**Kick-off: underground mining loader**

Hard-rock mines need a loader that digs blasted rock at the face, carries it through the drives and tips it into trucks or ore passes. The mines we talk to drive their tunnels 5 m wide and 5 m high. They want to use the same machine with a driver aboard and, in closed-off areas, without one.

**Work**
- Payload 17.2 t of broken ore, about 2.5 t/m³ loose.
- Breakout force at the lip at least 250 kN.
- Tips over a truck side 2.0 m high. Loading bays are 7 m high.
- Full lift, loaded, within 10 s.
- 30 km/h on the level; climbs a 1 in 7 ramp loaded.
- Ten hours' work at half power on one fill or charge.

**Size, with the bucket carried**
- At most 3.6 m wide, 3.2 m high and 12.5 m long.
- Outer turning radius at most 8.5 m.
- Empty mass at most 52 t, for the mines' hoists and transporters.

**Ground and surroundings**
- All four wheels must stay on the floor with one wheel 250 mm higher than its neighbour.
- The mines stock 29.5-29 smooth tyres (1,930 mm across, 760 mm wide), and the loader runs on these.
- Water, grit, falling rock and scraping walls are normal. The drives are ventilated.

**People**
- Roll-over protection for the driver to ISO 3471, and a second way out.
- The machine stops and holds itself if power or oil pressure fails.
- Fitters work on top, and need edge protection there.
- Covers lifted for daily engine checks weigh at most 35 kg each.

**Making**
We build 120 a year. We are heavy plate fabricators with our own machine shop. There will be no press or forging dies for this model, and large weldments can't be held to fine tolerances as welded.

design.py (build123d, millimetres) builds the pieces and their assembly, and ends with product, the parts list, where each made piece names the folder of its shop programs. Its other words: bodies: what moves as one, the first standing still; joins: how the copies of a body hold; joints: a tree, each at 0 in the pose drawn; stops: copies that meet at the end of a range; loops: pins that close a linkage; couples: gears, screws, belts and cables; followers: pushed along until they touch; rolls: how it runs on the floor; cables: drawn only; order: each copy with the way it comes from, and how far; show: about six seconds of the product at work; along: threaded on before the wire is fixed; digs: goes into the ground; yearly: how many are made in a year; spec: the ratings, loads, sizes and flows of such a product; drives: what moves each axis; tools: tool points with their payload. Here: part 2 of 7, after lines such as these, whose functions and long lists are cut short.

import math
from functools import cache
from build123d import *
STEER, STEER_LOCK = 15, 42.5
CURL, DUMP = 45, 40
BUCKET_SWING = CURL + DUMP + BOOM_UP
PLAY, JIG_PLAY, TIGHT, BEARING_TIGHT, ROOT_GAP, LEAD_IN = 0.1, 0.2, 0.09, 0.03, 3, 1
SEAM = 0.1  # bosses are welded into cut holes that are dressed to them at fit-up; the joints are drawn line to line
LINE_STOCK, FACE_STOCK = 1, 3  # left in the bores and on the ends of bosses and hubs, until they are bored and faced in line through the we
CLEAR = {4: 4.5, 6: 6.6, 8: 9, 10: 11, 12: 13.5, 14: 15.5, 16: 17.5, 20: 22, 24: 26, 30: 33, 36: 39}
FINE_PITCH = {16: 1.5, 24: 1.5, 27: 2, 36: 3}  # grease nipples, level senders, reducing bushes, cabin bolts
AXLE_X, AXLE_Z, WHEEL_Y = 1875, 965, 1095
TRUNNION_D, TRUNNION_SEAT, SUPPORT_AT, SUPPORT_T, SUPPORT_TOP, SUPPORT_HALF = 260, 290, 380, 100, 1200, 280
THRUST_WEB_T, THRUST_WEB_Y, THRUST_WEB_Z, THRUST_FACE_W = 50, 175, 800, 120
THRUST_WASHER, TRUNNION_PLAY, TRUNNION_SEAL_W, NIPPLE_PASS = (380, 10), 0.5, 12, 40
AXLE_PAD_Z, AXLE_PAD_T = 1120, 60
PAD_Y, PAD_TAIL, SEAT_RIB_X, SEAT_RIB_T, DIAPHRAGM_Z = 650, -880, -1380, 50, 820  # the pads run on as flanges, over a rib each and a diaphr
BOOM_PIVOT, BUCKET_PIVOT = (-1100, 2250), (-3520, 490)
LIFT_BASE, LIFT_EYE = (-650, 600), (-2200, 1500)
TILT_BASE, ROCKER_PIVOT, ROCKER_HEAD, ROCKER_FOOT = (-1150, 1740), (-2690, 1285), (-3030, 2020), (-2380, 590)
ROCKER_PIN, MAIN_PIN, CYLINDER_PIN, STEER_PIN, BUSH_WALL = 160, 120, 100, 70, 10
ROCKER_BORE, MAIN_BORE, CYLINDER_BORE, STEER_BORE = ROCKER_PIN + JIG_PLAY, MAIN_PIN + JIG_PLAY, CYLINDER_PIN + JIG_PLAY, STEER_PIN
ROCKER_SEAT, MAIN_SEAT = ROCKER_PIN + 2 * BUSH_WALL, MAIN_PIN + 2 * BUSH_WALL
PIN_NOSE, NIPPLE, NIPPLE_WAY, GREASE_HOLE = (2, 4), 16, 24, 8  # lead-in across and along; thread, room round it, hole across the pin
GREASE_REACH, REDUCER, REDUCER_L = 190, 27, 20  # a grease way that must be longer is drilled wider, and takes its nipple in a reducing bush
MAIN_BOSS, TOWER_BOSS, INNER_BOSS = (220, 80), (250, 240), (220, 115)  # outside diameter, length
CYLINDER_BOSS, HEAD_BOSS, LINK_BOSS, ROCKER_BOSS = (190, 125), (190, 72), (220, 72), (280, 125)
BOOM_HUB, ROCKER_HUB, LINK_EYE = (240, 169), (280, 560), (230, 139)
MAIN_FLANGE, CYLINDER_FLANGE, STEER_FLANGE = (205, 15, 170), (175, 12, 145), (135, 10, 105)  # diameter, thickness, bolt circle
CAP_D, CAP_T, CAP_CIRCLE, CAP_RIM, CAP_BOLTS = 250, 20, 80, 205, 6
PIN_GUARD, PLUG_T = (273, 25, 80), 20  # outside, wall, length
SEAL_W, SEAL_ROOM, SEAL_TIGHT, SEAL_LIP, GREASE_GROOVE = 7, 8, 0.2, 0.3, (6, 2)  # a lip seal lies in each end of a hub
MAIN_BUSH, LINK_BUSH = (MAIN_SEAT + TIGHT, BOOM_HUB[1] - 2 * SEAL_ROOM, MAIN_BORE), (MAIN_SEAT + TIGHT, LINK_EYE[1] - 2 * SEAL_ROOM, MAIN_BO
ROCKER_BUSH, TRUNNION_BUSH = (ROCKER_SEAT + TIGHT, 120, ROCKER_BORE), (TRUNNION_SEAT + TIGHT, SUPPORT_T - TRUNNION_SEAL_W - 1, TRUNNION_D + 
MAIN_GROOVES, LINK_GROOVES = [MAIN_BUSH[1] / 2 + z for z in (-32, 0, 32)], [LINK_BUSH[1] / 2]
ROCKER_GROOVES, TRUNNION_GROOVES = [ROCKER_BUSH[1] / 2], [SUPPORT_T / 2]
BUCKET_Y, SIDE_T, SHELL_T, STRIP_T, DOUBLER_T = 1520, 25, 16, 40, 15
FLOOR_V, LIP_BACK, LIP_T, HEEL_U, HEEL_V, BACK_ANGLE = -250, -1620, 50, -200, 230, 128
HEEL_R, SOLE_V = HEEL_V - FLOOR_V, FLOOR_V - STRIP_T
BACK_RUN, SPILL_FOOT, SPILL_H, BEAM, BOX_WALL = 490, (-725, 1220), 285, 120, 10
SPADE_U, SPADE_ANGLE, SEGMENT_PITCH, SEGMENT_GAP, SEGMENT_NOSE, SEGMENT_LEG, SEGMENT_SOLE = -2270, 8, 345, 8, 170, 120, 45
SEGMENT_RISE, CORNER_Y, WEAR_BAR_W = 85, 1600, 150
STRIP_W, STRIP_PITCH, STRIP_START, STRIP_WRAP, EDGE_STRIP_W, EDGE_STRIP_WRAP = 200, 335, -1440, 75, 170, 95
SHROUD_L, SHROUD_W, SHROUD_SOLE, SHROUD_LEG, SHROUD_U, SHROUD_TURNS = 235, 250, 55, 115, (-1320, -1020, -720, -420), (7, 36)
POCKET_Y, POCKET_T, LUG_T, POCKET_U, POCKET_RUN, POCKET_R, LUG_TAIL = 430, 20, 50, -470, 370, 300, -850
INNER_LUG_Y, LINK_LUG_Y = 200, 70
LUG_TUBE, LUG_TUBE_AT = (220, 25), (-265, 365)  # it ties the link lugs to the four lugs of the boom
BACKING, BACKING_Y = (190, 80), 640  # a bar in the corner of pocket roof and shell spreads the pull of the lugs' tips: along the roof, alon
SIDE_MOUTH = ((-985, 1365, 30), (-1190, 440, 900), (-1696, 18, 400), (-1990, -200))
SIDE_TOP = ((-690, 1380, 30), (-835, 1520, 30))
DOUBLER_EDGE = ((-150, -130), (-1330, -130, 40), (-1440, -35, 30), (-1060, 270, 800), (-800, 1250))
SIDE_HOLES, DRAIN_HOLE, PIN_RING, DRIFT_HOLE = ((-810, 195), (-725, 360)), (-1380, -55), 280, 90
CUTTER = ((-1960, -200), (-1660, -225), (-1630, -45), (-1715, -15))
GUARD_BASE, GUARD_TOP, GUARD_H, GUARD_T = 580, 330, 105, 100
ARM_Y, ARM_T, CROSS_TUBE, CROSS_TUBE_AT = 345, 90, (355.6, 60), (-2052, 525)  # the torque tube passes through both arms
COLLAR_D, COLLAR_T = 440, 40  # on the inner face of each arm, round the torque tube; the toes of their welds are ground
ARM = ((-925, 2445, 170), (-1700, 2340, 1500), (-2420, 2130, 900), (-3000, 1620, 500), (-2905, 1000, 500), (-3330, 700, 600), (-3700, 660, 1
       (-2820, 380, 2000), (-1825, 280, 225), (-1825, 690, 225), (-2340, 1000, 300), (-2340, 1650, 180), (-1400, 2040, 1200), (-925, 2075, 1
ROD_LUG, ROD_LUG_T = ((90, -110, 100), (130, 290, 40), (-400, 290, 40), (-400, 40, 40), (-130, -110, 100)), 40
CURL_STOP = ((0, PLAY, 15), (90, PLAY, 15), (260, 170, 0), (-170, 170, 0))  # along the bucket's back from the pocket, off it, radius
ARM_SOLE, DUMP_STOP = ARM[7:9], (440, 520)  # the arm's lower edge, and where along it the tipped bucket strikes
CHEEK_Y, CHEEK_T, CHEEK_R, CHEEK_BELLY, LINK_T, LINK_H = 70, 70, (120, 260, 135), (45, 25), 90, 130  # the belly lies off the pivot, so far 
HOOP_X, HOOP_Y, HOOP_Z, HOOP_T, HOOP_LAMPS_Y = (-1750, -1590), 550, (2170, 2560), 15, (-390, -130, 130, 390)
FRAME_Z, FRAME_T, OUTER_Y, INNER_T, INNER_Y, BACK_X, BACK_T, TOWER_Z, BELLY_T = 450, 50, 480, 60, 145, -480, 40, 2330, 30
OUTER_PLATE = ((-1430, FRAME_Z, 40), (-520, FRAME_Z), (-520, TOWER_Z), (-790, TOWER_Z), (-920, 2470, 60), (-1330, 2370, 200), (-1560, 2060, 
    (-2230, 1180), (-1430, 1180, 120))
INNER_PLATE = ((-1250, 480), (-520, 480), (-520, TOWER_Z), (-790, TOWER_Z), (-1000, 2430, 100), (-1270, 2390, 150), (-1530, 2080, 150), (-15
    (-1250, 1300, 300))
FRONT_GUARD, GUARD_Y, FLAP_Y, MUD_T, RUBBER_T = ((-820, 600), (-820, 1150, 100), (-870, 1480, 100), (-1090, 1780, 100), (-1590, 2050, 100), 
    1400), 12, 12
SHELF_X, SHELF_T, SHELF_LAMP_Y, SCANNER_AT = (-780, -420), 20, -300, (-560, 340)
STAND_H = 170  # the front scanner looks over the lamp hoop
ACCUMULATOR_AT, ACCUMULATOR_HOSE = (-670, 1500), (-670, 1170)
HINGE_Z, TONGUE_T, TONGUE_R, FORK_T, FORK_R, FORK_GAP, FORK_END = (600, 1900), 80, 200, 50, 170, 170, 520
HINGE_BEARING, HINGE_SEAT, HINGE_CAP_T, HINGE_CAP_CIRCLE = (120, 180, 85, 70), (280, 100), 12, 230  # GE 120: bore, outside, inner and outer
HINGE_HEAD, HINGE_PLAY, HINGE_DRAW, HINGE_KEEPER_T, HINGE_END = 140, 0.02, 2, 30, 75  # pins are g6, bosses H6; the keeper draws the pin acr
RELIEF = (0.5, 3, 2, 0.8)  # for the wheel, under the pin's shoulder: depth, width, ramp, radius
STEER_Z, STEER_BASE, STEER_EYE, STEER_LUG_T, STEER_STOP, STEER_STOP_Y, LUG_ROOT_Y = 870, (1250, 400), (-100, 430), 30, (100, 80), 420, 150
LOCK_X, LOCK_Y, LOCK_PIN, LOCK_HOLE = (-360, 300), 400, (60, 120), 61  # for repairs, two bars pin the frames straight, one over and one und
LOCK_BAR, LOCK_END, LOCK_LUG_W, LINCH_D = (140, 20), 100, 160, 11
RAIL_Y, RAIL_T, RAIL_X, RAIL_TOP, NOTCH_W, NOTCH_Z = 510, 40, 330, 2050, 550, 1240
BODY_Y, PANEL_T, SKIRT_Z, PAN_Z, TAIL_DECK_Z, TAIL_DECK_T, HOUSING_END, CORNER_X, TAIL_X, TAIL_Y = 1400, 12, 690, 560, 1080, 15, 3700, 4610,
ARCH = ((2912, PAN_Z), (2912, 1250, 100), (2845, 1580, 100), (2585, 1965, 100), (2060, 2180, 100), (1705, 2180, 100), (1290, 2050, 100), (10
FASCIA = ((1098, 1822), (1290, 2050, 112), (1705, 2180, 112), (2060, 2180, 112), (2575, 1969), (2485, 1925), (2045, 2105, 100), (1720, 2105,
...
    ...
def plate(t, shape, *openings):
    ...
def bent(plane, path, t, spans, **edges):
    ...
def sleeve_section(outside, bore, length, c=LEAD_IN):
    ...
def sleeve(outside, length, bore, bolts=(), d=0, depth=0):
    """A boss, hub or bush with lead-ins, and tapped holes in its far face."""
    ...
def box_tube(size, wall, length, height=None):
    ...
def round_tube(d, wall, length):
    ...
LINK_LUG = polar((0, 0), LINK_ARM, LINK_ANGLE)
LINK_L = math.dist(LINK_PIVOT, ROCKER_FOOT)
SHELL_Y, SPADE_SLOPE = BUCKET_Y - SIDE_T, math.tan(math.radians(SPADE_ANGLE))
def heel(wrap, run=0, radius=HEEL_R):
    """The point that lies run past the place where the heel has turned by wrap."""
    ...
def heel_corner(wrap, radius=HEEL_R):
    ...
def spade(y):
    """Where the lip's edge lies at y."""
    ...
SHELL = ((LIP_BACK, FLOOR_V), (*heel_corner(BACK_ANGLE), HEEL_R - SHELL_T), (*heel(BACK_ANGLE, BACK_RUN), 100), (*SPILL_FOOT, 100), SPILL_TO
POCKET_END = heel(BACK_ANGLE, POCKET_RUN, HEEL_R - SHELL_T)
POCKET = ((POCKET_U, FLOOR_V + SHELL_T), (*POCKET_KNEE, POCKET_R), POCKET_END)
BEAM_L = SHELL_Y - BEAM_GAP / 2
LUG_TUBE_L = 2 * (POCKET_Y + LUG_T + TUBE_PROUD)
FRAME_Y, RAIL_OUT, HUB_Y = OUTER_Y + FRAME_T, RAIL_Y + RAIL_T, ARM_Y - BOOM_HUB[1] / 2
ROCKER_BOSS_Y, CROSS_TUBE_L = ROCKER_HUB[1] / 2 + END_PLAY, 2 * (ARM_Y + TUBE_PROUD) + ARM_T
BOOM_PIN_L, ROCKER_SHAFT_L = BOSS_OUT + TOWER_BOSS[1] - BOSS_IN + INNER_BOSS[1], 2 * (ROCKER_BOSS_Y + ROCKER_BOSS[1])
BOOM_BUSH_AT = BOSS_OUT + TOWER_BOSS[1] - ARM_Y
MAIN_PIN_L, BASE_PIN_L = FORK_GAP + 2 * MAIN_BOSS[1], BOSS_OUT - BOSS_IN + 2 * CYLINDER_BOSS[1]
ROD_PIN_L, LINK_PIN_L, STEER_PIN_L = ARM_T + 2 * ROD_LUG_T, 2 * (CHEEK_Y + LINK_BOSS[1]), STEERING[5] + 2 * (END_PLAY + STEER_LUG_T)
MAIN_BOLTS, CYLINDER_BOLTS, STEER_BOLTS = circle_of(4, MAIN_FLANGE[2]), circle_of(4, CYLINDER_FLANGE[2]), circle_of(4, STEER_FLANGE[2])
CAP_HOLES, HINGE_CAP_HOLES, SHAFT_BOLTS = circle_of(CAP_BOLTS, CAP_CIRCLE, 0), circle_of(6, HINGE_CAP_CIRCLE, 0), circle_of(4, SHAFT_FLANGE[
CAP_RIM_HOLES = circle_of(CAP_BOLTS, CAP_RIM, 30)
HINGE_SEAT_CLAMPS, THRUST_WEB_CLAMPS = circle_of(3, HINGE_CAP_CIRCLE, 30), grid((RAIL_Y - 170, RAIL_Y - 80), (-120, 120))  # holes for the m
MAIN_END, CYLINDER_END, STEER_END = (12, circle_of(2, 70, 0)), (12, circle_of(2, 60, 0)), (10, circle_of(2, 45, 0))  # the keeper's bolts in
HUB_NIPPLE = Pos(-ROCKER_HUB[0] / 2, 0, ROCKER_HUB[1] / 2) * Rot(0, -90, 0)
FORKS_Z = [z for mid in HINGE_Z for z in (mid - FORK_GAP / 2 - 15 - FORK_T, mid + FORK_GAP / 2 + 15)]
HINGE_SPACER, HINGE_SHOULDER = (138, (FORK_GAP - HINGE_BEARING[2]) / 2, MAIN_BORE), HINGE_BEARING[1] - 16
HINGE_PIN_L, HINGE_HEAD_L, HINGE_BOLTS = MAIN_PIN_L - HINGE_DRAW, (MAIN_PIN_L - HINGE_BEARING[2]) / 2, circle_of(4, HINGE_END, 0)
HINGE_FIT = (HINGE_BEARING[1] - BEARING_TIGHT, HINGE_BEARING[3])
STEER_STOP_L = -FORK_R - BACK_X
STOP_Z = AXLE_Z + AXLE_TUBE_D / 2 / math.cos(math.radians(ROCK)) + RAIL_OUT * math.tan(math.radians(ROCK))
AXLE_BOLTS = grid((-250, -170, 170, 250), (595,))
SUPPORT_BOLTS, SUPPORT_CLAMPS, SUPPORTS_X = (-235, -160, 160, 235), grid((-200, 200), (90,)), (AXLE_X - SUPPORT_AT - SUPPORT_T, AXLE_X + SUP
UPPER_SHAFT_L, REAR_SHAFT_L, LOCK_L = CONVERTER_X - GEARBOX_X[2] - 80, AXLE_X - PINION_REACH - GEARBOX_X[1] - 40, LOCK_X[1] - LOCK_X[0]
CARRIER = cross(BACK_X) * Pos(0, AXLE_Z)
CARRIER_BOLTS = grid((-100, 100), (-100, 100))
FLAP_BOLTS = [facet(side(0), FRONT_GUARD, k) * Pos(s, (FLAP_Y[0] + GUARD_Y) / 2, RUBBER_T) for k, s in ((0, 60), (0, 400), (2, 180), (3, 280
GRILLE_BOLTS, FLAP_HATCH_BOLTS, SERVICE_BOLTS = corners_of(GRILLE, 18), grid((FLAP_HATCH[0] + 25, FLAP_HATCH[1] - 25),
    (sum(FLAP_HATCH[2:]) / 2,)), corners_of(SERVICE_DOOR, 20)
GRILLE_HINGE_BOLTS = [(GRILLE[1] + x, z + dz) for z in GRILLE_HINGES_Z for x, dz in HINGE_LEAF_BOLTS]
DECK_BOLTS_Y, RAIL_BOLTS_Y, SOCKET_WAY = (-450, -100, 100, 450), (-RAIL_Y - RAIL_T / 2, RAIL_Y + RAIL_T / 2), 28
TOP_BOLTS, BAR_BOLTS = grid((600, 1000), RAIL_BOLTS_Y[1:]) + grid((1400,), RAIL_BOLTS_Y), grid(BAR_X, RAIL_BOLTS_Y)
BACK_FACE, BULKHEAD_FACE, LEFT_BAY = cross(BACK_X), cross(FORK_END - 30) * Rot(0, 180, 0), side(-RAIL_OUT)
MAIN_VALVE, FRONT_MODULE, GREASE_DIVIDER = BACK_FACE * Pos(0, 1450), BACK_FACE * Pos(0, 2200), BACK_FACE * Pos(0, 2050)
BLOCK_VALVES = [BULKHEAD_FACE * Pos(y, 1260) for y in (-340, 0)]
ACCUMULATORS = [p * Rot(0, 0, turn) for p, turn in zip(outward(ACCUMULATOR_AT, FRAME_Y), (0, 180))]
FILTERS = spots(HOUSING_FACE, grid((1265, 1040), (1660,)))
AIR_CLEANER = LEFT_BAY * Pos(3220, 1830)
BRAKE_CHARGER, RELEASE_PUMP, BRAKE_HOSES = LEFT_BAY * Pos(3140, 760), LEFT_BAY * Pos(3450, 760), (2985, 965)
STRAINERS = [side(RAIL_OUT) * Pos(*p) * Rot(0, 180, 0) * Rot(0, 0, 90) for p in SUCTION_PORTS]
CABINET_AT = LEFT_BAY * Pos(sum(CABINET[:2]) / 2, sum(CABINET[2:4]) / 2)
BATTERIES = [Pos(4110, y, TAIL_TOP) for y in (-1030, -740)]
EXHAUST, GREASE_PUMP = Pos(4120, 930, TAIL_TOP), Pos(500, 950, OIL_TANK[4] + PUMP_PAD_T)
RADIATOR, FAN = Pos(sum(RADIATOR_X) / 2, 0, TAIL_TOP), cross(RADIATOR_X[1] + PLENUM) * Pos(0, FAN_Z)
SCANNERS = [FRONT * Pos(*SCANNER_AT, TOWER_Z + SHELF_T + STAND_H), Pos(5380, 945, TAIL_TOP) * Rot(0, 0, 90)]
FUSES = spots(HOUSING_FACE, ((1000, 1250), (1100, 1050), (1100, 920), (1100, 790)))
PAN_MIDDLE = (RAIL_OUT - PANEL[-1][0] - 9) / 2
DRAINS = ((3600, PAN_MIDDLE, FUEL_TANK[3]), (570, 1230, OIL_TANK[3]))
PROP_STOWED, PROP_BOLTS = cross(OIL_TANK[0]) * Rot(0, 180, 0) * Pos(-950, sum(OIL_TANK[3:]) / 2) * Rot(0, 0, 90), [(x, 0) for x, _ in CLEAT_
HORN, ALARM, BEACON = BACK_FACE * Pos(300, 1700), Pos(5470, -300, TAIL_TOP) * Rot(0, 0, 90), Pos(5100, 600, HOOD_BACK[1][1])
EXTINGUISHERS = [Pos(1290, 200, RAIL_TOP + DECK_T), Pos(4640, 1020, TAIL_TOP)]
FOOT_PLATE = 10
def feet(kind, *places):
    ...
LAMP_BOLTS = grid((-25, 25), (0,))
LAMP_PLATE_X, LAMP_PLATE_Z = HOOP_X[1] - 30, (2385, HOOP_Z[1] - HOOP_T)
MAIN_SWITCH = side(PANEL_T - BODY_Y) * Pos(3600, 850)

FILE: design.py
def make_bucket_side():
    lip = SOLE_V + LIP_T
    return plate(SIDE_T, outline((SIDE_MOUTH[-1][0], lip), (LIP_BACK + ROOT_GAP, lip), (LIP_BACK + ROOT_GAP, FLOOR_V), (*heel_corner(BACK_ANGLE), HEEL_R),
        (*SHELL[2][:2], 120), (*SHELL[3][:2], 100), *SIDE_TOP, *SIDE_MOUTH), disc(DRIFT_HOLE), *discs(45, SIDE_HOLES), disc(20, DRAIN_HOLE))


def make_side_doubler():
    foot = SOLE_V + LIP_T
    return plate(DOUBLER_T, outline((SIDE_MOUTH[-1][0], foot), (DOUBLER_EDGE[0][0], foot), *DOUBLER_EDGE, (*SIDE_TOP[0][:2], 10), *SIDE_TOP[1:], *SIDE_MOUTH))


def make_back_doubler():
    return plate(DOUBLER_T, outline(heel(95), (*heel(95, 140), HEEL_R - 10), (*SHELL[2][:2], 120), (-715, 1215), (-790, 1170), (-230, 820, 300), (60, 560, 300)))


def make_side_cutter():
    return plate(DOUBLER_T, outline(*CUTTER), *discs(30, ((-1760, -95), (-1730, -65), (-1680, -80))))


def make_pin_ring():
    return plate(DOUBLER_T, disc(PIN_RING), disc(DRIFT_HOLE))


def make_lip_plate():
    return plate(LIP_T, mirrored((LIP_BACK, BUCKET_Y), (spade(BUCKET_Y), BUCKET_Y), (SPADE_U, SEGMENT_PITCH / 2)))


def make_wear_bar():
    back, y = SEGMENT_LEG + 15, CORNER_Y - 20
    edge = lambda u: ((spade(y) + u, y), (SPADE_U + u, SEGMENT_PITCH / 2, 1500))
    return plate(STRIP_T, outline(*edge(back), *((u, -v, *r) for u, v, *r in edge(back)[::-1]), *((u, -v, *r) for u, v, *r in edge(back + WEAR_BAR_W)),
        *edge(back + WEAR_BAR_W)[::-1]))


def make_cross_strip():
    return plate(STRIP_T, window(LIP_BACK, STRIP_START, -BUCKET_Y, BUCKET_Y))


def heel_strip(wrap, y0, y1):
    radius = HEEL_R + STRIP_T
    return bent(side(0), ((STRIP_START, SOLE_V), (*heel_corner(wrap, radius), HEEL_R), heel(wrap, 60, radius)), STRIP_T, (y0, y1))


def make_floor_strip():
    return heel_strip(STRIP_WRAP, -STRIP_W / 2, STRIP_W / 2)


def make_edge_strip():
    return heel_strip(EDGE_STRIP_WRAP, -EDGE_STRIP_W / 2, EDGE_STRIP_W / 2)


def make_short_strip():
    return plate(STRIP_T, window(STRIP_START, POCKET_U, -STRIP_W / 2, STRIP_W / 2))


def make_left_pocket_strip():
    """The strip beside the pocket is notched round the lug."""
    y, notch, radius = 1.5 * STRIP_PITCH, POCKET_Y + LUG_T, HEEL_R + STRIP_T
    path = ((STRIP_START, SOLE_V), (*heel_corner(STRIP_WRAP, radius), HEEL_R), heel(STRIP_WRAP, 60, radius))
    run = LUG_TAIL - STRIP_START - ROOT_GAP
    return bent(side(0), path, STRIP_T, [(y - STRIP_W / 2, y + STRIP_W / 2), *2 * [(notch, y + STRIP_W / 2)]], low={0: [(run, y - STRIP_W / 2), (run, notch)]})


def make_right_pocket_strip():
    with BuildPart() as part:
        add(mirror(make_left_pocket_strip(), Plane.XZ, mode=Mode.PRIVATE))
    return part.part


def make_outer_lug():
    proud = HEEL_R + 60
    edge = ((LUG_TAIL, FLOOR_V), (LUG_TAIL, SOLE_V), (-500, HEEL_V - proud, 300), (*heel_corner(BACK_ANGLE, proud), proud), heel(BACK_ANGLE, POCKET_RUN - 150, proud),
        heel(BACK_ANGLE, POCKET_RUN))
    return plate(LUG_T, outline(*edge, POCKET[1], (POCKET_U, FLOOR_V)), disc(MAIN_BOSS[0] + SEAM), disc(LUG_TUBE[0] + SEAM, LUG_TUBE_AT))


def make_inner_lug():
    return plate(LUG_T, outline((POCKET_U, FLOOR_V), (-30, FLOOR_V, 200), (190, -90, 170), (150, 170, 150), (-20, 250, 120), POCKET_END, POCKET[1]),
        disc(MAIN_BOSS[0] + SEAM), disc(LUG_TUBE[0] + SEAM, LUG_TUBE_AT))


def make_link_lug():
    """It reaches down to the floor."""
    u, v = LINK_LUG
    return plate(LUG_T, outline((POCKET_U, FLOOR_V), (POCKET_U + 60, FLOOR_V), (-250, 130, 300), (u + 80, v - 185, 150), (u + 200, v + 40, 150), POCKET_END,
        POCKET[1]), disc(LINK_BOSS[0] + SEAM, LINK_LUG), disc(LUG_TUBE[0] + SEAM, LUG_TUBE_AT))


def make_lug_tube():
    return round_tube(*LUG_TUBE, LUG_TUBE_L)


def make_backing_bar():
    """Its ends are tapered, so that they are soft on the shell."""
    width, t = BACKING
    return plate(t, outline((0, -BACKING_Y), (25, -BACKING_Y), (width, -INNER_LUG_Y - 2 * LUG_T, 200), (width, INNER_LUG_Y + 2 * LUG_T, 200), (25, BACKING_Y), (0, BACKING_Y)))


def make_dump_stop():
    sole = Rot(0, 0, CURL - BUCKET_SWING) * Pos(-Vector(BUCKET_PIVOT)) * toward(*(c[:2] for c in ARM_SOLE))
    return plate(ARM_T, outline((POCKET_U, FLOOR_V + SHELL_T), *(tuple((sole * Pos(run, -PLAY)).position)[:2] for run in DUMP_STOP[::-1]), (POCKET_U, -40)))


def make_top_beam():
    return box_tube(BEAM, BOX_WALL, BEAM_L)


def make_rocker_guard():
    return plate(GUARD_T, outline((-GUARD_BASE / 2, 0), (GUARD_BASE / 2, 0), (GUARD_TOP / 2, GUARD_H, 30), (-GUARD_TOP / 2, GUARD_H, 30)))


DRAFT = math.tan(math.radians(2))


def taper(z0, low, z1, high):
    loft([level(z0) * outline(*low), level(z1) * outline(*high)], ruled=True)


def segment(slope, y0, y1, wing=0):
    """A cast lip segment. The lip's edge lies along y through the origin, its underside on z = 0, where the mould parts."""
    def plan(front, back, inset, y0=y0, y1=y1):
        return [(u + slope * y, y) for u, y in ((front, y0 + inset), (back, y0 + inset), (back, y1 - inset), (front, y1 - inset))]

    rise, tip = SEGMENT_RISE, 12
    with BuildPart() as part:
        taper(-SEGMENT_SOLE, plan(10, SEGMENT_LEG - 10, SEGMENT_SOLE * DRAFT), 0, plan(-SEGMENT_NOSE, SEGMENT_LEG, 0))
        taper(0, plan(-SEGMENT_NOSE, 0, 0), tip, plan(2 - SEGMENT_NOSE, -tip * DRAFT, tip * DRAFT))
        taper(tip, plan(2 - SEGMENT_NOSE, -tip * DRAFT, tip * DRAFT), rise, plan(-35, -rise * DRAFT, rise * DRAFT))
        if wing:
            a, b = sorted((wing * (BUCKET_Y + DOUBLER_T - 4 * SEGMENT_PITCH), wing * (CORNER_Y - 4 * SEGMENT_PITCH - 2)))
            taper(0, plan(-SEGMENT_NOSE + 10, SEGMENT_LEG - 2, 0, a, b), 110, plan(0, SEGMENT_LEG - 30, 110 * DRAFT, a, b))
        for y, d in ((0, 100), (-110, 36)):
            spin(Pos(slope * y - 55, y, 0), (d / 2 - 16, -8), (d / 2 - 6, -8), (d / 2, -SEGMENT_SOLE), (max(d / 2 - 22, 0), -SEGMENT_SOLE),
                mode=Mode.SUBTRACT) if d > 50 else spin(Pos(slope * y + 40, y, 0), (0, 8 - SEGMENT_SOLE), (d / 2 - 3, 8 - SEGMENT_SOLE), (d / 2, -SEGMENT_SOLE),
                    (0, -SEGMENT_SOLE), mode=Mode.SUBTRACT)
    return part.part


SEGMENT_HALF = (SEGMENT_PITCH - SEGMENT_GAP) / 2


def make_centre_segment():
    return segment(0, -SEGMENT_HALF, SEGMENT_HALF)


def make_left_segment():
    return segment(-SPADE_SLOPE, -SEGMENT_HALF, SEGMENT_HALF)


def make_right_segment():
    return segment(SPADE_SLOPE, -SEGMENT_HALF, SEGMENT_HALF)


def make_left_corner_shroud():
    return segment(-SPADE_SLOPE, 4 * SEGMENT_PITCH - CORNER_Y, SEGMENT_HALF, -1)


def make_right_corner_shroud():
    return segment(SPADE_SLOPE, -SEGMENT_HALF, CORNER_Y - 4 * SEGMENT_PITCH, 1)


def make_heel_shroud():
    """The sole lies under the edge strip, the leg stands beside the doubler at y = 0."""
    half, leg = SHROUD_L / 2, 45
    plan = lambda u, y0, y1: ((-u, y0), (u, y0), (u, y1), (-u, y1))
    with BuildPart() as part:
        taper(-SHROUD_SOLE, plan(half - 15, leg - SHROUD_W + 15, leg - 6), 0, plan(half, leg - SHROUD_W, leg))
        taper(0, plan(half, 0, leg), SHROUD_LEG - 35, plan(half - 8, 80 * DRAFT, leg - 12))
        for u in (-70, 0, 70):
            taper(SHROUD_LEG - 35, [(u + x, y) for x, y in plan(24, 4, leg - 14)], SHROUD_LEG, [(u + x, y) for x, y in plan(14, 6, leg - 24)])
    return part.part


# ======== Bosses, bushes and pins

def make_main_boss():
    return sleeve(*MAIN_BOSS, MAIN_BORE)


def make_tapped_main_boss():
    return sleeve(*MAIN_BOSS, MAIN_BORE, MAIN_BOLTS, 16, 38)


def make_tower_boss():
    return sleeve(*TOWER_BOSS, MAIN_BORE, CAP_RIM_HOLES, 12, 30)


def make_inner_boss():
    return sleeve(*INNER_BOSS, MAIN_BORE)


def make_cylinder_boss():
    return sleeve(*CYLINDER_BOSS, CYLINDER_BORE)


def make_tapped_cylinder_boss():
    return sleeve(*CYLINDER_BOSS, CYLINDER_BORE, CYLINDER_BOLTS, 12, 30)


def make_link_boss():
    return sleeve(*LINK_BOSS, MAIN_BORE)


def make_tapped_link_boss():
    return sleeve(*LINK_BOSS, MAIN_BORE, MAIN_BOLTS, 16, 38)


def make_head_boss():
    return sleeve(*HEAD_BOSS, CYLINDER_BORE)


def make_tapped_head_boss():
    return sleeve(*HEAD_BOSS, CYLINDER_BORE, CYLINDER_BOLTS, 12, 30)


def make_rocker_boss():
    return sleeve(*ROCKER_BOSS, ROCKER_BORE, CAP_RIM_HOLES, 12, 30)


def make_boom_hub():
    return sleeve(*BOOM_HUB, MAIN_SEAT)


def make_rocker_hub():
    """A nipple feeds the room between its two bushes, which stop on shoulders."""
    outside, length = ROCKER_HUB
    seat, deep, slope = ROCKER_SEAT / 2, SEAL_ROOM + ROCKER_BUSH[1], 0.6 * LINE_STOCK
    with BuildPart() as part:
        spin(HERE, *sleeve_section(outside, ROCKER_SEAT, length)[:7], (seat, length - deep), (seat - LINE_STOCK, length - deep - slope),
            (seat - LINE_STOCK, deep + slope), (seat, deep), (seat, LEAD_IN))
        drill([HUB_NIPPLE], NIPPLE, outside / 2)
    return part.part


def make_link_eye():
    return sleeve(*LINK_EYE, MAIN_SEAT)


def bush(outside, length, bore, grooves, fed=False):
    """Grooves in the bore spread the grease; a bush that is fed from outside has a hole into each."""
    width, depth = GREASE_GROOVE
    with BuildPart() as part:
        add(sleeve(outside, length, bore))
        for z in grooves:
            cut(level(z - width / 2), width, disc(bore + 2 * depth))
            if fed:
                cut(level(z) * Rot(-90, 0, 0), outside, disc(GREASE_HOLE))
    return part.part


def make_main_bush():
    return bush(*MAIN_BUSH, MAIN_GROOVES)


def make_link_bush():
    return bush(*LINK_BUSH, LINK_GROOVES)


def make_rocker_bush():
    return bush(*ROCKER_BUSH, ROCKER_GROOVES)


def make_trunnion_bush():
    return bush(*TRUNNION_BUSH, TRUNNION_GROOVES, fed=True)


def make_thrust_washer():
    return plate(THRUST_WASHER[1], disc(THRUST_WASHER[0]), disc(TRUNNION_D + 2 * TRUNNION_PLAY))


def grease_way(top, d, reach, thread=NIPPLE, depth=18):
    """It runs from a thread in the pin's end, at the tap drill's size, to a cross hole reach below it."""
    drill([top], thread, depth)
    drill([top], thread - FINE_PITCH[thread], grease_depth(reach))
    cut(top * level(-reach) * Rot(-90, 0, 0), d, disc(GREASE_HOLE))


def pin(d, length, bolts, ends=None, greased=True):
    """A pin with tapped holes for its keeper or caps."""
    r, (across, lead), top = (d - PLAY) / 2, PIN_NOSE, level(length)
    with BuildPart() as part:
        spin(HERE, (0, 0), (r - across, 0), (r, lead), (r, length - lead), (r - across, length), (0, length))
        drill([b for end in ends or [top] for b in spots(end, bolts[1])], bolts[0], 30)
        if greased:
            grease_way(top, d, min(length / 2, GREASE_REACH))
    return part.part


def grease_depth(reach):
    return reach + GREASE_HOLE


def make_main_pin():
    return pin(MAIN_PIN, MAIN_PIN_L, MAIN_END)


def make_base_pin():
    return pin(CYLINDER_PIN, BASE_PIN_L, CYLINDER_END)


def make_rod_pin():
    return pin(CYLINDER_PIN, ROD_PIN_L, CYLINDER_END)


def make_link_pin():
    return pin(MAIN_PIN, LINK_PIN_L, MAIN_END)


def make_head_pin():
    return pin(CYLINDER_PIN, LINK_PIN_L, CYLINDER_END)


def make_steering_pin():
    return pin(STEER_PIN, STEER_PIN_L, STEER_END)


def make_boom_pin():
    """It is greased from outside, through its cap."""
    with BuildPart() as part:
        add(pin(MAIN_PIN, BOOM_PIN_L, (12, CAP_HOLES), greased=False))
        grease_way(level(BOOM_PIN_L), MAIN_PIN, BOOM_BUSH_AT, REDUCER, REDUCER_L + 5)
    return part.part


def make_rocker_shaft():
    return pin(ROCKER_PIN, ROCKER_SHAFT_L, (12, CAP_HOLES), [level(ROCKER_SHAFT_L), FLIP], greased=False)


def keeper(flange, bolt, bolts, end):
    """It is bolted to the pin's end and to the boss, so that the pin neither creeps nor turns."""
    return plate(flange[1], disc(flange[0]), disc(NIPPLE_WAY), *discs(CLEAR[bolt], bolts), *discs(CLEAR[end[0]], end[1]))


def make_main_keeper():
    return keeper(MAIN_FLANGE, 16, MAIN_BOLTS, MAIN_END)


def make_cylinder_keeper():
    return keeper(CYLINDER_FLANGE, 12, CYLINDER_BOLTS, CYLINDER_END)


def make_steering_keeper():
    return keeper(STEER_FLANGE, 12, STEER_BOLTS, STEER_END)


def make_pin_cap():
    """It is bolted to the pin's end and, round its rim, to the boss."""
    return plate(CAP_T, disc(CAP_D), disc(NIPPLE_WAY), *discs(CLEAR[12], CAP_HOLES + CAP_RIM_HOLES))


def make_pin_guard():
    """With its plug, it keeps the rock in the bucket off a pin's keeper and nipple."""
    return round_tube(*PIN_GUARD)


# ======== Boom, rocker and link

def make_boom_arm():
    """The bucket's back rests on its nose when it is rolled back. The link's pin is drawn through the hole in its tail."""
    nose = Pos(*BUCKET_PIVOT) * Rot(0, 0, -CURL) * outline(*((*heel(BACK_ANGLE, POCKET_RUN + run, HEEL_R + gap), r) for run, gap, r in CURL_STOP))
    return plate(ARM_T, (outline(*ARM) + nose).face(), *discs(BOOM_HUB[0] + SEAM, (BOOM_PIVOT, BUCKET_PIVOT)), disc(ROCKER_BOSS[0] + SEAM, ROCKER_PIVOT),
        disc(CROSS_TUBE[0] + SEAM, CROSS_TUBE_AT), disc(MAIN_PIN + 20, ROCKER_FOOT))


def make_cross_tube():
    return round_tube(*CROSS_TUBE, CROSS_TUBE_L)


def make_tube_collar():
    return plate(COLLAR_T, disc(COLLAR_D), disc(CROSS_TUBE[0] + SEAM))


def make_rod_lug():
    return plate(ROD_LUG_T, outline(*ROD_LUG), disc(CYLINDER_BORE), *discs(12, CYLINDER_BOLTS))


def make_rocker_cheek():
    head, pivot, foot = ((*at, r) for at, r in zip((ROCKER_HEAD, polar(ROCKER_PIVOT, *CHEEK_BELLY), ROCKER_FOOT), CHEEK_R))
    return plate(CHEEK_T, (lever(head, pivot) + lever(pivot, foot)).face(), disc(ROCKER_HUB[0] + SEAM, ROCKER_PIVOT), disc(HEAD_BOSS[0] + SEAM, ROCKER_HEAD),
        disc(LINK_BOSS[0] + SEAM, ROCKER_FOOT))


def make_link_bar():
    return plate(LINK_T, window(0, LINK_L, -LINK_H / 2, LINK_H / 2), *discs(LINK_EYE[0] + SEAM, ((0, 0), (LINK_L, 0))))


def make_lamp_hoop():
    half = [(ARM_Y + ARM_T / 2, HOOP_Z[0]), (HOOP_Y, HOOP_Z[0], 45), (HOOP_Y, HOOP_Z[1], 45)]
    return bent(cross(0), half + [(-y, *rest) for y, *rest in half[::-1]], HOOP_T, HOOP_X)


def make_lamp_plate():
    y = HOOP_Y - HOOP_T
    return plate(10, outline((-y, LAMP_PLATE_Z[0]), (y, LAMP_PLATE_Z[0]), (y, LAMP_PLATE_Z[1], 45), (-y, LAMP_PLATE_Z[1], 45)),
        *discs(CLEAR[8], [(y + x, sum(LAMP_PLATE_Z) / 2) for y in HOOP_LAMPS_Y for x, _ in LAMP_BOLTS]))


# ======== Front frame

def make_outer_plate():
    taps = [(b.position.X, b.position.Z) for b in feet("accumulator", ACCUMULATORS[0])]
    return plate(FRAME_T, outline(*OUTER_PLATE), disc(TOWER_BOSS[0] + SEAM, BOOM_PIVOT), disc(CYLINDER_BOSS[0] + SEAM, LIFT_BASE), disc(CYLINDER_PIN + 20, TILT_BASE),
        Pos(*LIFT_EYE) * window(-200, 100, -100, 100, 60), disc(70, ACCUMULATOR_HOSE), *discs(12, taps))


def make_inner_plate():
    return plate(INNER_T, outline(*INNER_PLATE), disc(INNER_BOSS[0] + SEAM, BOOM_PIVOT), *discs(CYLINDER_BOSS[0] + SEAM, (LIFT_BASE, TILT_BASE)),
        window(-1080, -700, 1100, 1450, 150))


def make_back_plate():
    with BuildPart() as part:
        pad(BACK_FACE, -BACK_T, window(-FRAME_Y, FRAME_Y, FRAME_Z, TOWER_Z))
        cut(BACK_FACE, -BACK_T, disc(200, (0, AXLE_Z)), window(-440, -250, 1150, 1400, 60), window(250, 440, 1150, 1400, 60), window(-110, 110, 1690, 1800, 50),
            *discs(70, grid((-300, 300), (2200,))), *discs(GROMMET_HOLE, grid((-60, 60), (2090,))))
        drill(spots(CARRIER, CARRIER_BOLTS), 16, BACK_T)
        drill(feet("valve", MAIN_VALVE), 16, FOOT_PLATE + BACK_T)
        drill(feet("module", FRONT_MODULE) + feet("small", GREASE_DIVIDER) + feet("alarm", HORN), 8, FOOT_PLATE + BACK_T)
    return part.part


def make_front_belly():
    return plate(BELLY_T, window(SEAT_RIB_X - 10, BACK_X - BACK_T, -OUTER_Y, OUTER_Y), *discs(120, grid((-1000,), (-ARM_Y, ARM_Y))))


def make_front_web():
    return plate(30, window(-INNER_Y, INNER_Y, FRAME_Z + BELLY_T, 1250), disc(200, (0, AXLE_Z)))


def make_axle_pad():
    """Its tail is a flange along the outer plate, which takes the wheels' side load. The left one is turned over."""
    tail, inside = PAD_TAIL + AXLE_X, OUTER_Y - 20
    return plate(AXLE_PAD_T, outline((-320, inside, 20), (320, inside, 20), (320, FRAME_Y), (tail, FRAME_Y), (tail, FRAME_Y + 25), (tail - 330, PAD_Y, 300),
        (-320, PAD_Y, 20)),
        *discs(CLEAR[30], AXLE_BOLTS))


def make_seat_rib():
    return plate(SEAT_RIB_T, outline((FRAME_Y, FRAME_Z + 40), (FRAME_Y + 25, FRAME_Z + 40), (PAD_Y, DIAPHRAGM_Z - 100, 200), (PAD_Y, AXLE_PAD_Z), (FRAME_Y, AXLE_PAD_Z)))


def make_diaphragm():
    """It ties the outer plates together under the lift cylinders, in line with their ribs."""
    return plate(SEAT_RIB_T, window(-OUTER_Y, OUTER_Y, FRAME_Z + BELLY_T, DIAPHRAGM_Z))


def make_tongue():
    return plate(TONGUE_T, mirrored((BACK_X, FRAME_Y - 50), (BACK_X + 60, FRAME_Y - 50), (TONGUE_R, 130, TONGUE_R - 40)), disc(HINGE_SEAT[0] + SEAM),
        *(window(BACK_X - 50, BACK_X + 90, y - 50, y + 50, 45) for y in (-100, 100)))


def make_hinge_seat():
    outside, length = HINGE_SEAT
    bore, step = HINGE_FIT[0] / 2, length - HINGE_FIT[1]
    with BuildPart() as part:
        spin(HERE, (HINGE_SHOULDER / 2, 0), *sleeve_section(outside, HINGE_FIT[0], length)[1:7], (bore, step), (HINGE_SHOULDER / 2, step))
        drill(spots(level(length), HINGE_CAP_HOLES), 12, 25)
        drill(spots(level(length), HINGE_SEAT_CLAMPS), CLEAR[8], length)
    return part.part


def make_hinge_cap():
    return plate(HINGE_CAP_T, disc(HINGE_SEAT[0] - 10), disc(HINGE_SHOULDER), *discs(CLEAR[12], HINGE_CAP_HOLES))


def make_hinge_spacer():
    """It is faced to the gap as measured on the welded fork."""
    return sleeve(*HINGE_SPACER)


def make_hinge_boss():
    return sleeve(*MAIN_BOSS, HINGE_HEAD + HINGE_PLAY)


def make_tapped_hinge_boss():
    return sleeve(*MAIN_BOSS, MAIN_PIN + HINGE_PLAY, MAIN_BOLTS, 16, 38)


def make_hinge_pin():
    """Its shoulder clamps the bearing's inner ring and the spacer to the upper boss, so that the bearing turns on its sphere."""
    head, r, (across, lead), top = (HINGE_HEAD - HINGE_PLAY) / 2, (MAIN_PIN - HINGE_PLAY) / 2, PIN_NOSE, level(HINGE_PIN_L)
    deep, wide, ramp, fillet = RELIEF
    with BuildPart() as part:
        spin(HERE, (0, 0), (head - across, 0), (head, lead), (head, HINGE_HEAD_L - LEAD_IN), (head - LEAD_IN, HINGE_HEAD_L), (r - deep, HINGE_HEAD_L, fillet),
            (r - deep, HINGE_HEAD_L + wide), (r, HINGE_HEAD_L + wide + ramp), (r, HINGE_PIN_L - lead), (r - across, HINGE_PIN_L), (0, HINGE_PIN_L))
        drill(spots(top, HINGE_BOLTS), 16, 34)
        grease_way(top, MAIN_PIN, HINGE_PIN_L - MAIN_PIN_L / 2)
    return part.part


def make_hinge_keeper():
    return plate(HINGE_KEEPER_T, disc(MAIN_FLANGE[0]), disc(NIPPLE_WAY), *discs(CLEAR[16], MAIN_BOLTS + HINGE_BOLTS))


def make_steering_stop():
    w, h = STEER_STOP
    return plate(STEER_STOP_L, window(-w / 2, w / 2, -h / 2, h / 2))


def steering_lug(root, inner, outer, tip):
    """A lug with its pin at the origin and its root on x = -root, from -inner to outer."""
    return plate(STEER_LUG_T, outline((-root, outer), (-root, -inner), (tip, -70, 65), (tip, 70, 65)), disc(STEER_BORE), *discs(12, STEER_BOLTS))


def make_front_lug():
    """Its wide root takes the side pull of the cylinder at full lock. The left ones are turned over."""
    return steering_lug(STEER_EYE[0] - BACK_X, STEER_EYE[1] - LUG_ROOT_Y, FRAME_Y - STEER_EYE[1], 70)


def make_rear_lug():
    return steering_lug(RAIL_Y - STEER_BASE[1], 90, 90, 75)


def front_guard(hand):
    with BuildPart() as part:
        fold(side(0), FRONT_GUARD, MUD_T, tuple(sorted((hand * FRAME_Y, hand * GUARD_Y))))
        drill([Pos(0, (1 - hand) * (FLAP_Y[0] + GUARD_Y) / 2, 0) * b for b in FLAP_BOLTS], 10, RUBBER_T + MUD_T)
    return part.part


def make_left_mudguard():
    return front_guard(1)


def make_right_mudguard():
    return front_guard(-1)


def front_flap(hand):
    with BuildPart() as part:
        fold(side(0), wrapped(FRONT_GUARD, MUD_T), RUBBER_T, tuple(sorted(hand * y for y in FLAP_Y)))
        drill([Pos(0, (1 - hand) * (FLAP_Y[0] + GUARD_Y) / 2, 0) * b for b in FLAP_BOLTS], 12, RUBBER_T)
    return part.part


def make_left_flap():
    return front_flap(1)


def make_right_flap():
    return front_flap(-1)


def make_guard_gusset():
    return plate(15, outline((0, 0), (260, 0), (260, 30), (30, 480), (0, 480)))


def make_tower_shelf():
    return plate(SHELF_T, window(*SHELF_X, -FRAME_Y, FRAME_Y, 30), *discs(GROMMET_HOLE, SHELF_LEADS))


def make_scanner_stand():
    (x, y), z = SCANNER_AT, TOWER_Z + SHELF_T
    with BuildPart() as part:
        fold(cross(0), ((y + 130, z), (y + 130, z + STAND_H, 15), (y - 130, z + STAND_H, 15), (y - 130, z)), 10, (x - 75, x + 75))
        drill(feet("scanner", Pos(x, y, z + STAND_H)), 10, FOOT_PLATE + 10)
    return part.part

def make_lock_lug():
    half = LOCK_LUG_W / 2
    return plate(FORK_T, mirrored((BACK_X - LOCK_X[0], half), (LOCK_END, half, half - 5)), disc(LOCK_HOLE))


def make_lock_bar():
    half, end = LOCK_BAR[0] / 2, LOCK_L / 2 + LOCK_END
    return plate(LOCK_BAR[1], window(-end, end, -half, half, 50), *discs(LOCK_HOLE, grid((-LOCK_L / 2, LOCK_L / 2), (0,))))


def make_boom_prop():
    half = PROP_W / 2
    with BuildPart() as part:
        fold(cross(0), ((-half, PROP_H), (-half, 0, 15), (half, 0, 15), (half, PROP_H)), PROP_T, (-PROP_L / 2, PROP_L / 2))
        cut(HERE, PROP_T, *discs(CLEAR[12], PROP_BOLTS))
    return part.part


def make_lamp_housing():
    z = TOWER_Z + SHELF_T
    return bent(cross(0), ((SHELF_LAMP_Y + 105, z + 230), (SHELF_LAMP_Y - 105, z + 230, 30), (SHELF_LAMP_Y - 105, z)), 10, [(-720, -530), (-720, -530), (-640, -530)])


def make_lamp_cheek():  # welded in instead of a second bend
    z = TOWER_Z + SHELF_T
    return plate(10, outline((-640, z), (-530, z), (-530, z + 220), (-720, z + 220), (-720, z + 190)))


def make_lamp_back():
    return plate(10, outline((-95, -110), (95, -110), (95, 110, 30), (-95, 110, 30)), *discs(CLEAR[8], LAMP_BOLTS))


# ======== Rear frame

def rail_blank(face):
    x0, x1 = AXLE_X - NOTCH_W / 2, AXLE_X + NOTCH_W / 2
    pad(face, -RAIL_T, outline((RAIL_X, FRAME_Z), (x0 - 60, FRAME_Z, 40), (x0, NOTCH_Z, 60), (x1, NOTCH_Z, 60), (x1 + 60, FRAME_Z, 40), (2650, FRAME_Z, 100),
        (2900, PAN_Z), (PAN_END, PAN_Z), (CORNER_X, SKIRT_Z + 20),
                               (TAIL_X - BUMPER_T, SKIRT_Z + 20), (TAIL_X - BUMPER_T, TAIL_DECK_Z), (4660, TAIL_DECK_Z), (4660, 1400, 100), (BAND_START, RAIL_TOP, 10),
                               (RAIL_X, RAIL_TOP)))
    cut(face, -RAIL_T, window(3760, 4280, 1400, 1930, 100))
    drill(spots(level(RAIL_TOP), TOP_BOLTS + BAR_BOLTS), 12, 28)


def make_left_rail():
    with BuildPart() as part:
        rail_blank(LEFT_BAY)
        cut(LEFT_BAY, -RAIL_T, window(2640, 2900, 1650, 1950, 80), window(560, 780, 960, 1100, 60), outline((3040, 1055, 30), (3540, 1055, 20), (3540, 940, 50),
            (3680, 940, 50), (3680, 1125, 30), (3040, 1125, 30)))
        cut(LEFT_BAY, -RAIL_T, window(RAIL_X - 50, FOOT_BOX[1] + 20, CAB_Z - CAB_FLOOR_T - 20, SHIN_ROOM[1] + 10, 20))
        cut(LEFT_BAY, -RAIL_T, disc(110, BRAKE_HOSES))
        drill(feet("cleaner", AIR_CLEANER) + feet("cabinet", CABINET_AT) + feet("charger", BRAKE_CHARGER) + feet("block", RELEASE_PUMP), 12, FOOT_PLATE + RAIL_T)
    return part.part


def make_right_rail():
    """It is the inner wall of both tanks, and has their ports."""
    with BuildPart() as part:
        rail_blank(side(RAIL_Y))
        cut(side(RAIL_Y), -RAIL_T, *discs(SUCTION_BORE, SUCTION_PORTS), *discs(LARGE_BORE, LARGE_PORTS), *discs(SMALL_BORE, (*SMALL_PORTS, FUEL_PORT)))
        drill(feet("strainer", *STRAINERS), 10, FOOT_PLATE + 26)
    return part.part


def fork(*holes):
    lock = math.radians(STEER_LOCK)
    edge = lambda y: (y * math.sin(lock) - FORK_R) / math.cos(lock)
    return plate(FORK_T, outline((FORK_END, -RAIL_Y), (FORK_END, RAIL_Y), (edge(RAIL_Y), RAIL_Y), (edge(0), 0, FORK_R), (edge(RAIL_Y), -RAIL_Y)),
        disc(MAIN_BOSS[0] + SEAM), *holes)


def make_fork_plate():
    return fork()


def make_top_fork_plate():
    """It also takes a cabin bolt and a pin of the lock bars."""
    return fork(disc(CABIN_MOUNT[4], HIGH_MOUNTS[0]), disc(LOCK_HOLE, (LOCK_X[1], LOCK_Y)))


def make_cabin_bracket():
    root = -RAIL_Y - HIGH_MOUNTS[1][1]
    return plate(FORK_T, outline((-130, root), (130, root), (70, 70, 40), (-70, 70, 40)), disc(CABIN_MOUNT[4]))


def make_fork_web():
    return plate(30, window(-RAIL_Y, RAIL_Y, 0, FORKS_Z[1] - FORKS_Z[0] - FORK_T))


def make_bulkhead():
    with BuildPart() as part:
        pad(BULKHEAD_FACE, -30, window(-RAIL_Y, RAIL_Y, 1120, FORKS_Z[2]))
        cut(BULKHEAD_FACE, -30, window(-450, 450, 1420, 1690, 80))
        drill(feet("block", *BLOCK_VALVES), 12, FOOT_PLATE + 30)
    return part.part


def make_rear_belly():
    return plate(20, window(FORK_END, 1300, -RAIL_Y, RAIL_Y), disc(150, (850, 0)))


def make_engine_belly():
    return plate(20, window(2900, PAN_END, -RAIL_Y, RAIL_Y), disc(200, (3900, 0)))


def make_support_beam():
    return plate(60, window(-100, 100, -RAIL_Y, RAIL_Y), *discs(CLEAR[24], grid((0,), SUPPORT_BOLTS)), disc(NIPPLE_PASS))


def support_outline(top):
    shoulder = SUPPORT_TOP - AXLE_Z - 90
    return outline((SUPPORT_HALF, top), (-SUPPORT_HALF, top), (-SUPPORT_HALF, shoulder, 30), (-165, -195, 150), (165, -195, 150), (SUPPORT_HALF, shoulder, 30))


def make_axle_support():
    top = SUPPORT_TOP - AXLE_Z
    seat = Pos(0, top, SUPPORT_T / 2) * Rot(-90, 0, 0)
    with BuildPart() as part:
        extrude(support_outline(top), SUPPORT_T)
        cut(HERE, SUPPORT_T, disc(TRUNNION_SEAT), *discs(CLEAR[8], SUPPORT_CLAMPS))
        drill(spots(seat, grid(SUPPORT_BOLTS, (0,))), 24, 52)
        drill([seat], NIPPLE, 18)
        drill([seat], NIPPLE - FINE_PITCH[NIPPLE], top)
    return part.part


def thrust_web_blank():
    half = (SUPPORT_TOP - THRUST_WEB_Z) / 2
    return plate(THRUST_WEB_T, window(THRUST_WEB_Y, RAIL_Y, -half, half), *discs(CLEAR[8], THRUST_WEB_CLAMPS))


def make_thrust_web():
    """It passes the rear wheels' push from the axle support to the rail. The face for the support is milled in the welded frame."""
    with BuildPart() as part:
        add(thrust_web_blank())
        cut(level(THRUST_WEB_T), -FACE_STOCK, window(0, THRUST_WEB_Y + THRUST_FACE_W, -SUPPORT_TOP, SUPPORT_TOP))
    return part.part


def make_axle_stop():
    return plate(RAIL_T, window(-120, 120, STOP_Z, NOTCH_Z))


def make_mount_bracket():
    return plate(BRACKET_T, outline((-130, RAIL_Y - FOOT_Y), (-65, -65, 40), (65, -65, 40), (130, RAIL_Y - FOOT_Y)), disc(20))


def make_wheel_arch():
    return bent(side(0), ARCH, MUD_T, (RAIL_OUT, BODY_Y))


def make_arch_flange():
    return plate(MUD_T, outline(*FASCIA), *discs(10, FASCIA_BOLTS))


def make_arch_rubber():
    return plate(RUBBER_T, outline(*FASCIA), *discs(12, FASCIA_BOLTS))


def panel_blank():
    end, top = HOUSING_END + PANEL_T, PANEL[2][1]
    fold(cross(0), PANEL, PANEL_T, list(zip(PANEL_FRONT, (end, end, end, CORNER_X, PAN_END))),
        low={1: [(100, ARCH[3][0] + 15)], 2: [(top - z, x) for x, z, _ in ARCH[2:0:-1]]}, high={2: [(top - TAIL_DECK_Z, end), (top - TAIL_DECK_Z, CORNER_X)]})
    cut(side(-BODY_Y), -PANEL_T, window(*STEP_POCKET, 15))


def make_left_panel():
    with BuildPart() as part:
        panel_blank()
        cut(side(-BODY_Y), -PANEL_T, window(*GRILLE, 20, -36), window(*SERVICE_DOOR, 20, -40), window(FLAP_HATCH[0] + 50, FLAP_HATCH[1] - 50, FLAP_HATCH[2] + 20,
            FLAP_HATCH[3] - 20, 15))
        drill(spots(side(-BODY_Y), GRILLE_BOLTS + GRILLE_HINGE_BOLTS + [GRILLE_LATCH] + FLAP_HATCH_BOLTS + SERVICE_BOLTS), 10, PANEL_T)
        cut(MAIN_SWITCH, PANEL_T, disc(SWITCH_WINDOW))
    return part.part


def make_right_panel():
    with BuildPart() as part:
        panel_blank()
        mirror(about=Plane.XZ, mode=Mode.REPLACE)
    return part.part


def make_housing_end():
    inside = [(PANEL[1][0] + 6, PANEL[1][1] - PANEL_T, 30), (PANEL_T - BODY_Y, PANEL[2][1] - 5, 30)]
    return plate(PANEL_T, outline((-RAIL_OUT, PAN_Z + 12), (-RAIL_OUT, inside[0][1]), *inside, (PANEL_T - BODY_Y, SKIRT_Z + 30, 30), (PANEL[-1][0] + 10, PAN_Z + 12)),
        disc(190, (-760, 1830)), disc(140, (-680, 1300)), *discs(8, [(b.position.Y, b.position.Z) for b in feet("fuse", *FUSES)]),
        *discs(12, [(b.position.Y, b.position.Z) for b in feet("filter", *FILTERS)]))


def make_side_pan():
    with BuildPart() as part:
        fold(side(0), ((ARCH[0][0], PAN_Z), (PAN_END, PAN_Z, 30), (CORNER_X, SKIRT_Z)), 12, (RAIL_OUT, 2 * PAN_MIDDLE - RAIL_OUT))
        cut(level(PAN_Z), 12, disc(120, (DRAINS[0][0], -PAN_MIDDLE)))
    return part.part


BUMPER = ((CORNER_X + 8, 3 - BODY_Y), (TAIL_X, -TAIL_Y, 100), (TAIL_X, TAIL_Y, 100), (CORNER_X + 8, BODY_Y - 3))


def make_bumper():
    with BuildPart() as part:
        fold(HERE, BUMPER, BUMPER_T, (SKIRT_Z + 20, TAIL_DECK_Z))
        cut(facet(HERE, BUMPER, 0), -BUMPER_T, window(380, 520, 760, 880, 20))
        cut(facet(HERE, BUMPER, 2), -BUMPER_T, window(548, 688, 760, 880, 20))
    return part.part


def make_tail_floor():
    return plate(20, mirrored((CORNER_X, BODY_Y - 25), (TAIL_X - 10, TAIL_Y - 10, 115)))


def make_tail_deck():
    x = HOUSING_END + PANEL_T
    taps = lambda bolts: [tuple(b.position)[:2] for b in bolts]
    return plate(TAIL_DECK_T, mirrored((4680, RAIL_OUT), (x, RAIL_OUT), (x, BODY_Y), (CORNER_X, BODY_Y), (TAIL_X, TAIL_Y, 125)),
        *discs(12, taps(feet("exhaust", EXHAUST) + feet("radiator", RADIATOR))),
                 *discs(10, taps(feet("battery", *BATTERIES) + feet("scanner", SCANNERS[1]))), *discs(8, taps(feet("alarm", ALARM) + feet("extinguisher", EXTINGUISHERS[1]))))


def make_tail_band():
    return bent(HERE, wrapped(BUMPER, BUMPER_T), BAND_T, BAND_Z)


def make_side_band():
    return plate(BAND_T, window(BAND_X, CORNER_X + 5, *BAND_Z))


def make_lifting_eye():
    return plate(EYE_T, outline((-EYE_FOOT, 0), (EYE_FOOT, 0), (EYE_R - 15, EYE_H + EYE_R, EYE_R - 5), (15 - EYE_R, EYE_H + EYE_R, EYE_R - 5)), disc(EYE_HOLE, (0, EYE_H)))


def make_housing_ear():
    """The side panel is slung by it while it is fitted. It is no lifting point for the machine."""
    return plate(PANEL_T, outline((25, 0), (245, 0), (90, 135, 45)), disc(36, (103, 44)))


def make_cleat():
    return plate(20, window(-CLEAT_L / 2, CLEAT_L / 2, 0, 2 * CLEAT_Z), *discs(12, CLEAT_HOLES))


def make_step_tread():
    return plate(8, window(*STEP_POCKET[:2], STEP_POCKET[2] - 28, STEP_POCKET[2], 5))


def make_corner_strip():
    return plate(10, window(-30, 30, SKIRT_Z + 25, BAND_Z[0] - 45, 5))


def make_switch_plate():
    """It lies behind a window in the thick plate, and is thin enough for a 22 mm switch."""
    size, t = SWITCH_PLATE
    return plate(t, window(0, 0, 0, 0, 10, size / 2), disc(SWITCH_HOLE))


def make_grille():
    x0, x1, z0, z1 = GRILLE
    pitch, middle = (z1 - z0 - 70) / GRILLE_ROWS, (x0 + x1) / 2
    slots = [window(a, b, z0 + 41 + k * pitch, z0 + 29 + (k + 1) * pitch) for a, b in ((x0 + 36, middle - 8), (middle + 8, x1 - 36)) for k in range(GRILLE_ROWS)]
    return plate(GRILLE_T, window(*GRILLE, 15), *slots, *discs(CLEAR[10], GRILLE_BOLTS + [GRILLE_LATCH]))


def make_small_hatch():
    return plate(HATCH_T, window(*FLAP_HATCH, 10), *discs(CLEAR[10], FLAP_HATCH_BOLTS))


def make_service_door():
    return plate(HATCH_T, window(*SERVICE_DOOR, 15), window(3170, 3320, 925, 955, 10), *discs(CLEAR[10], SERVICE_BOLTS))


def deck_bar(length, xs):
    with BuildPart() as part:
        add(Pos(0, length / 2, 0) * Rot(90, 0, 0) * box_tube(BAR, BOX_WALL, length))
        drill(spots(level(BAR / 2), grid(xs, DECK_BOLTS_Y)), 10, BOX_WALL)
        drill(spots(level(BAR / 2), grid((0,), RAIL_BOLTS_Y)), SOCKET_WAY, BOX_WALL)
        drill(spots(level(BOX_WALL - BAR / 2), grid((0,), RAIL_BOLTS_Y)), CLEAR[12], BOX_WALL)
    return part.part


def make_deck_bar():
    return deck_bar(2 * BAR_Y, (-20, 20))


def make_short_deck_bar():
    return deck_bar(2 * RAIL_OUT, (20,))


def make_bar_end():
    return plate(PANEL_T, window(0, 0, 0, 0, BOX_WALL, BAR / 2 - BOX_WALL - SEAM), disc(10))


def make_deck_edge():
    return plate(HATCH_T, window(BAR_X[1] - BAR / 2, BAR_X[3] + BAR / 2, DECK_Z - BAR, DECK_Z, 15), *discs(CLEAR[10], grid(BAR_X[1:], (DECK_Z - BAR / 2,))))
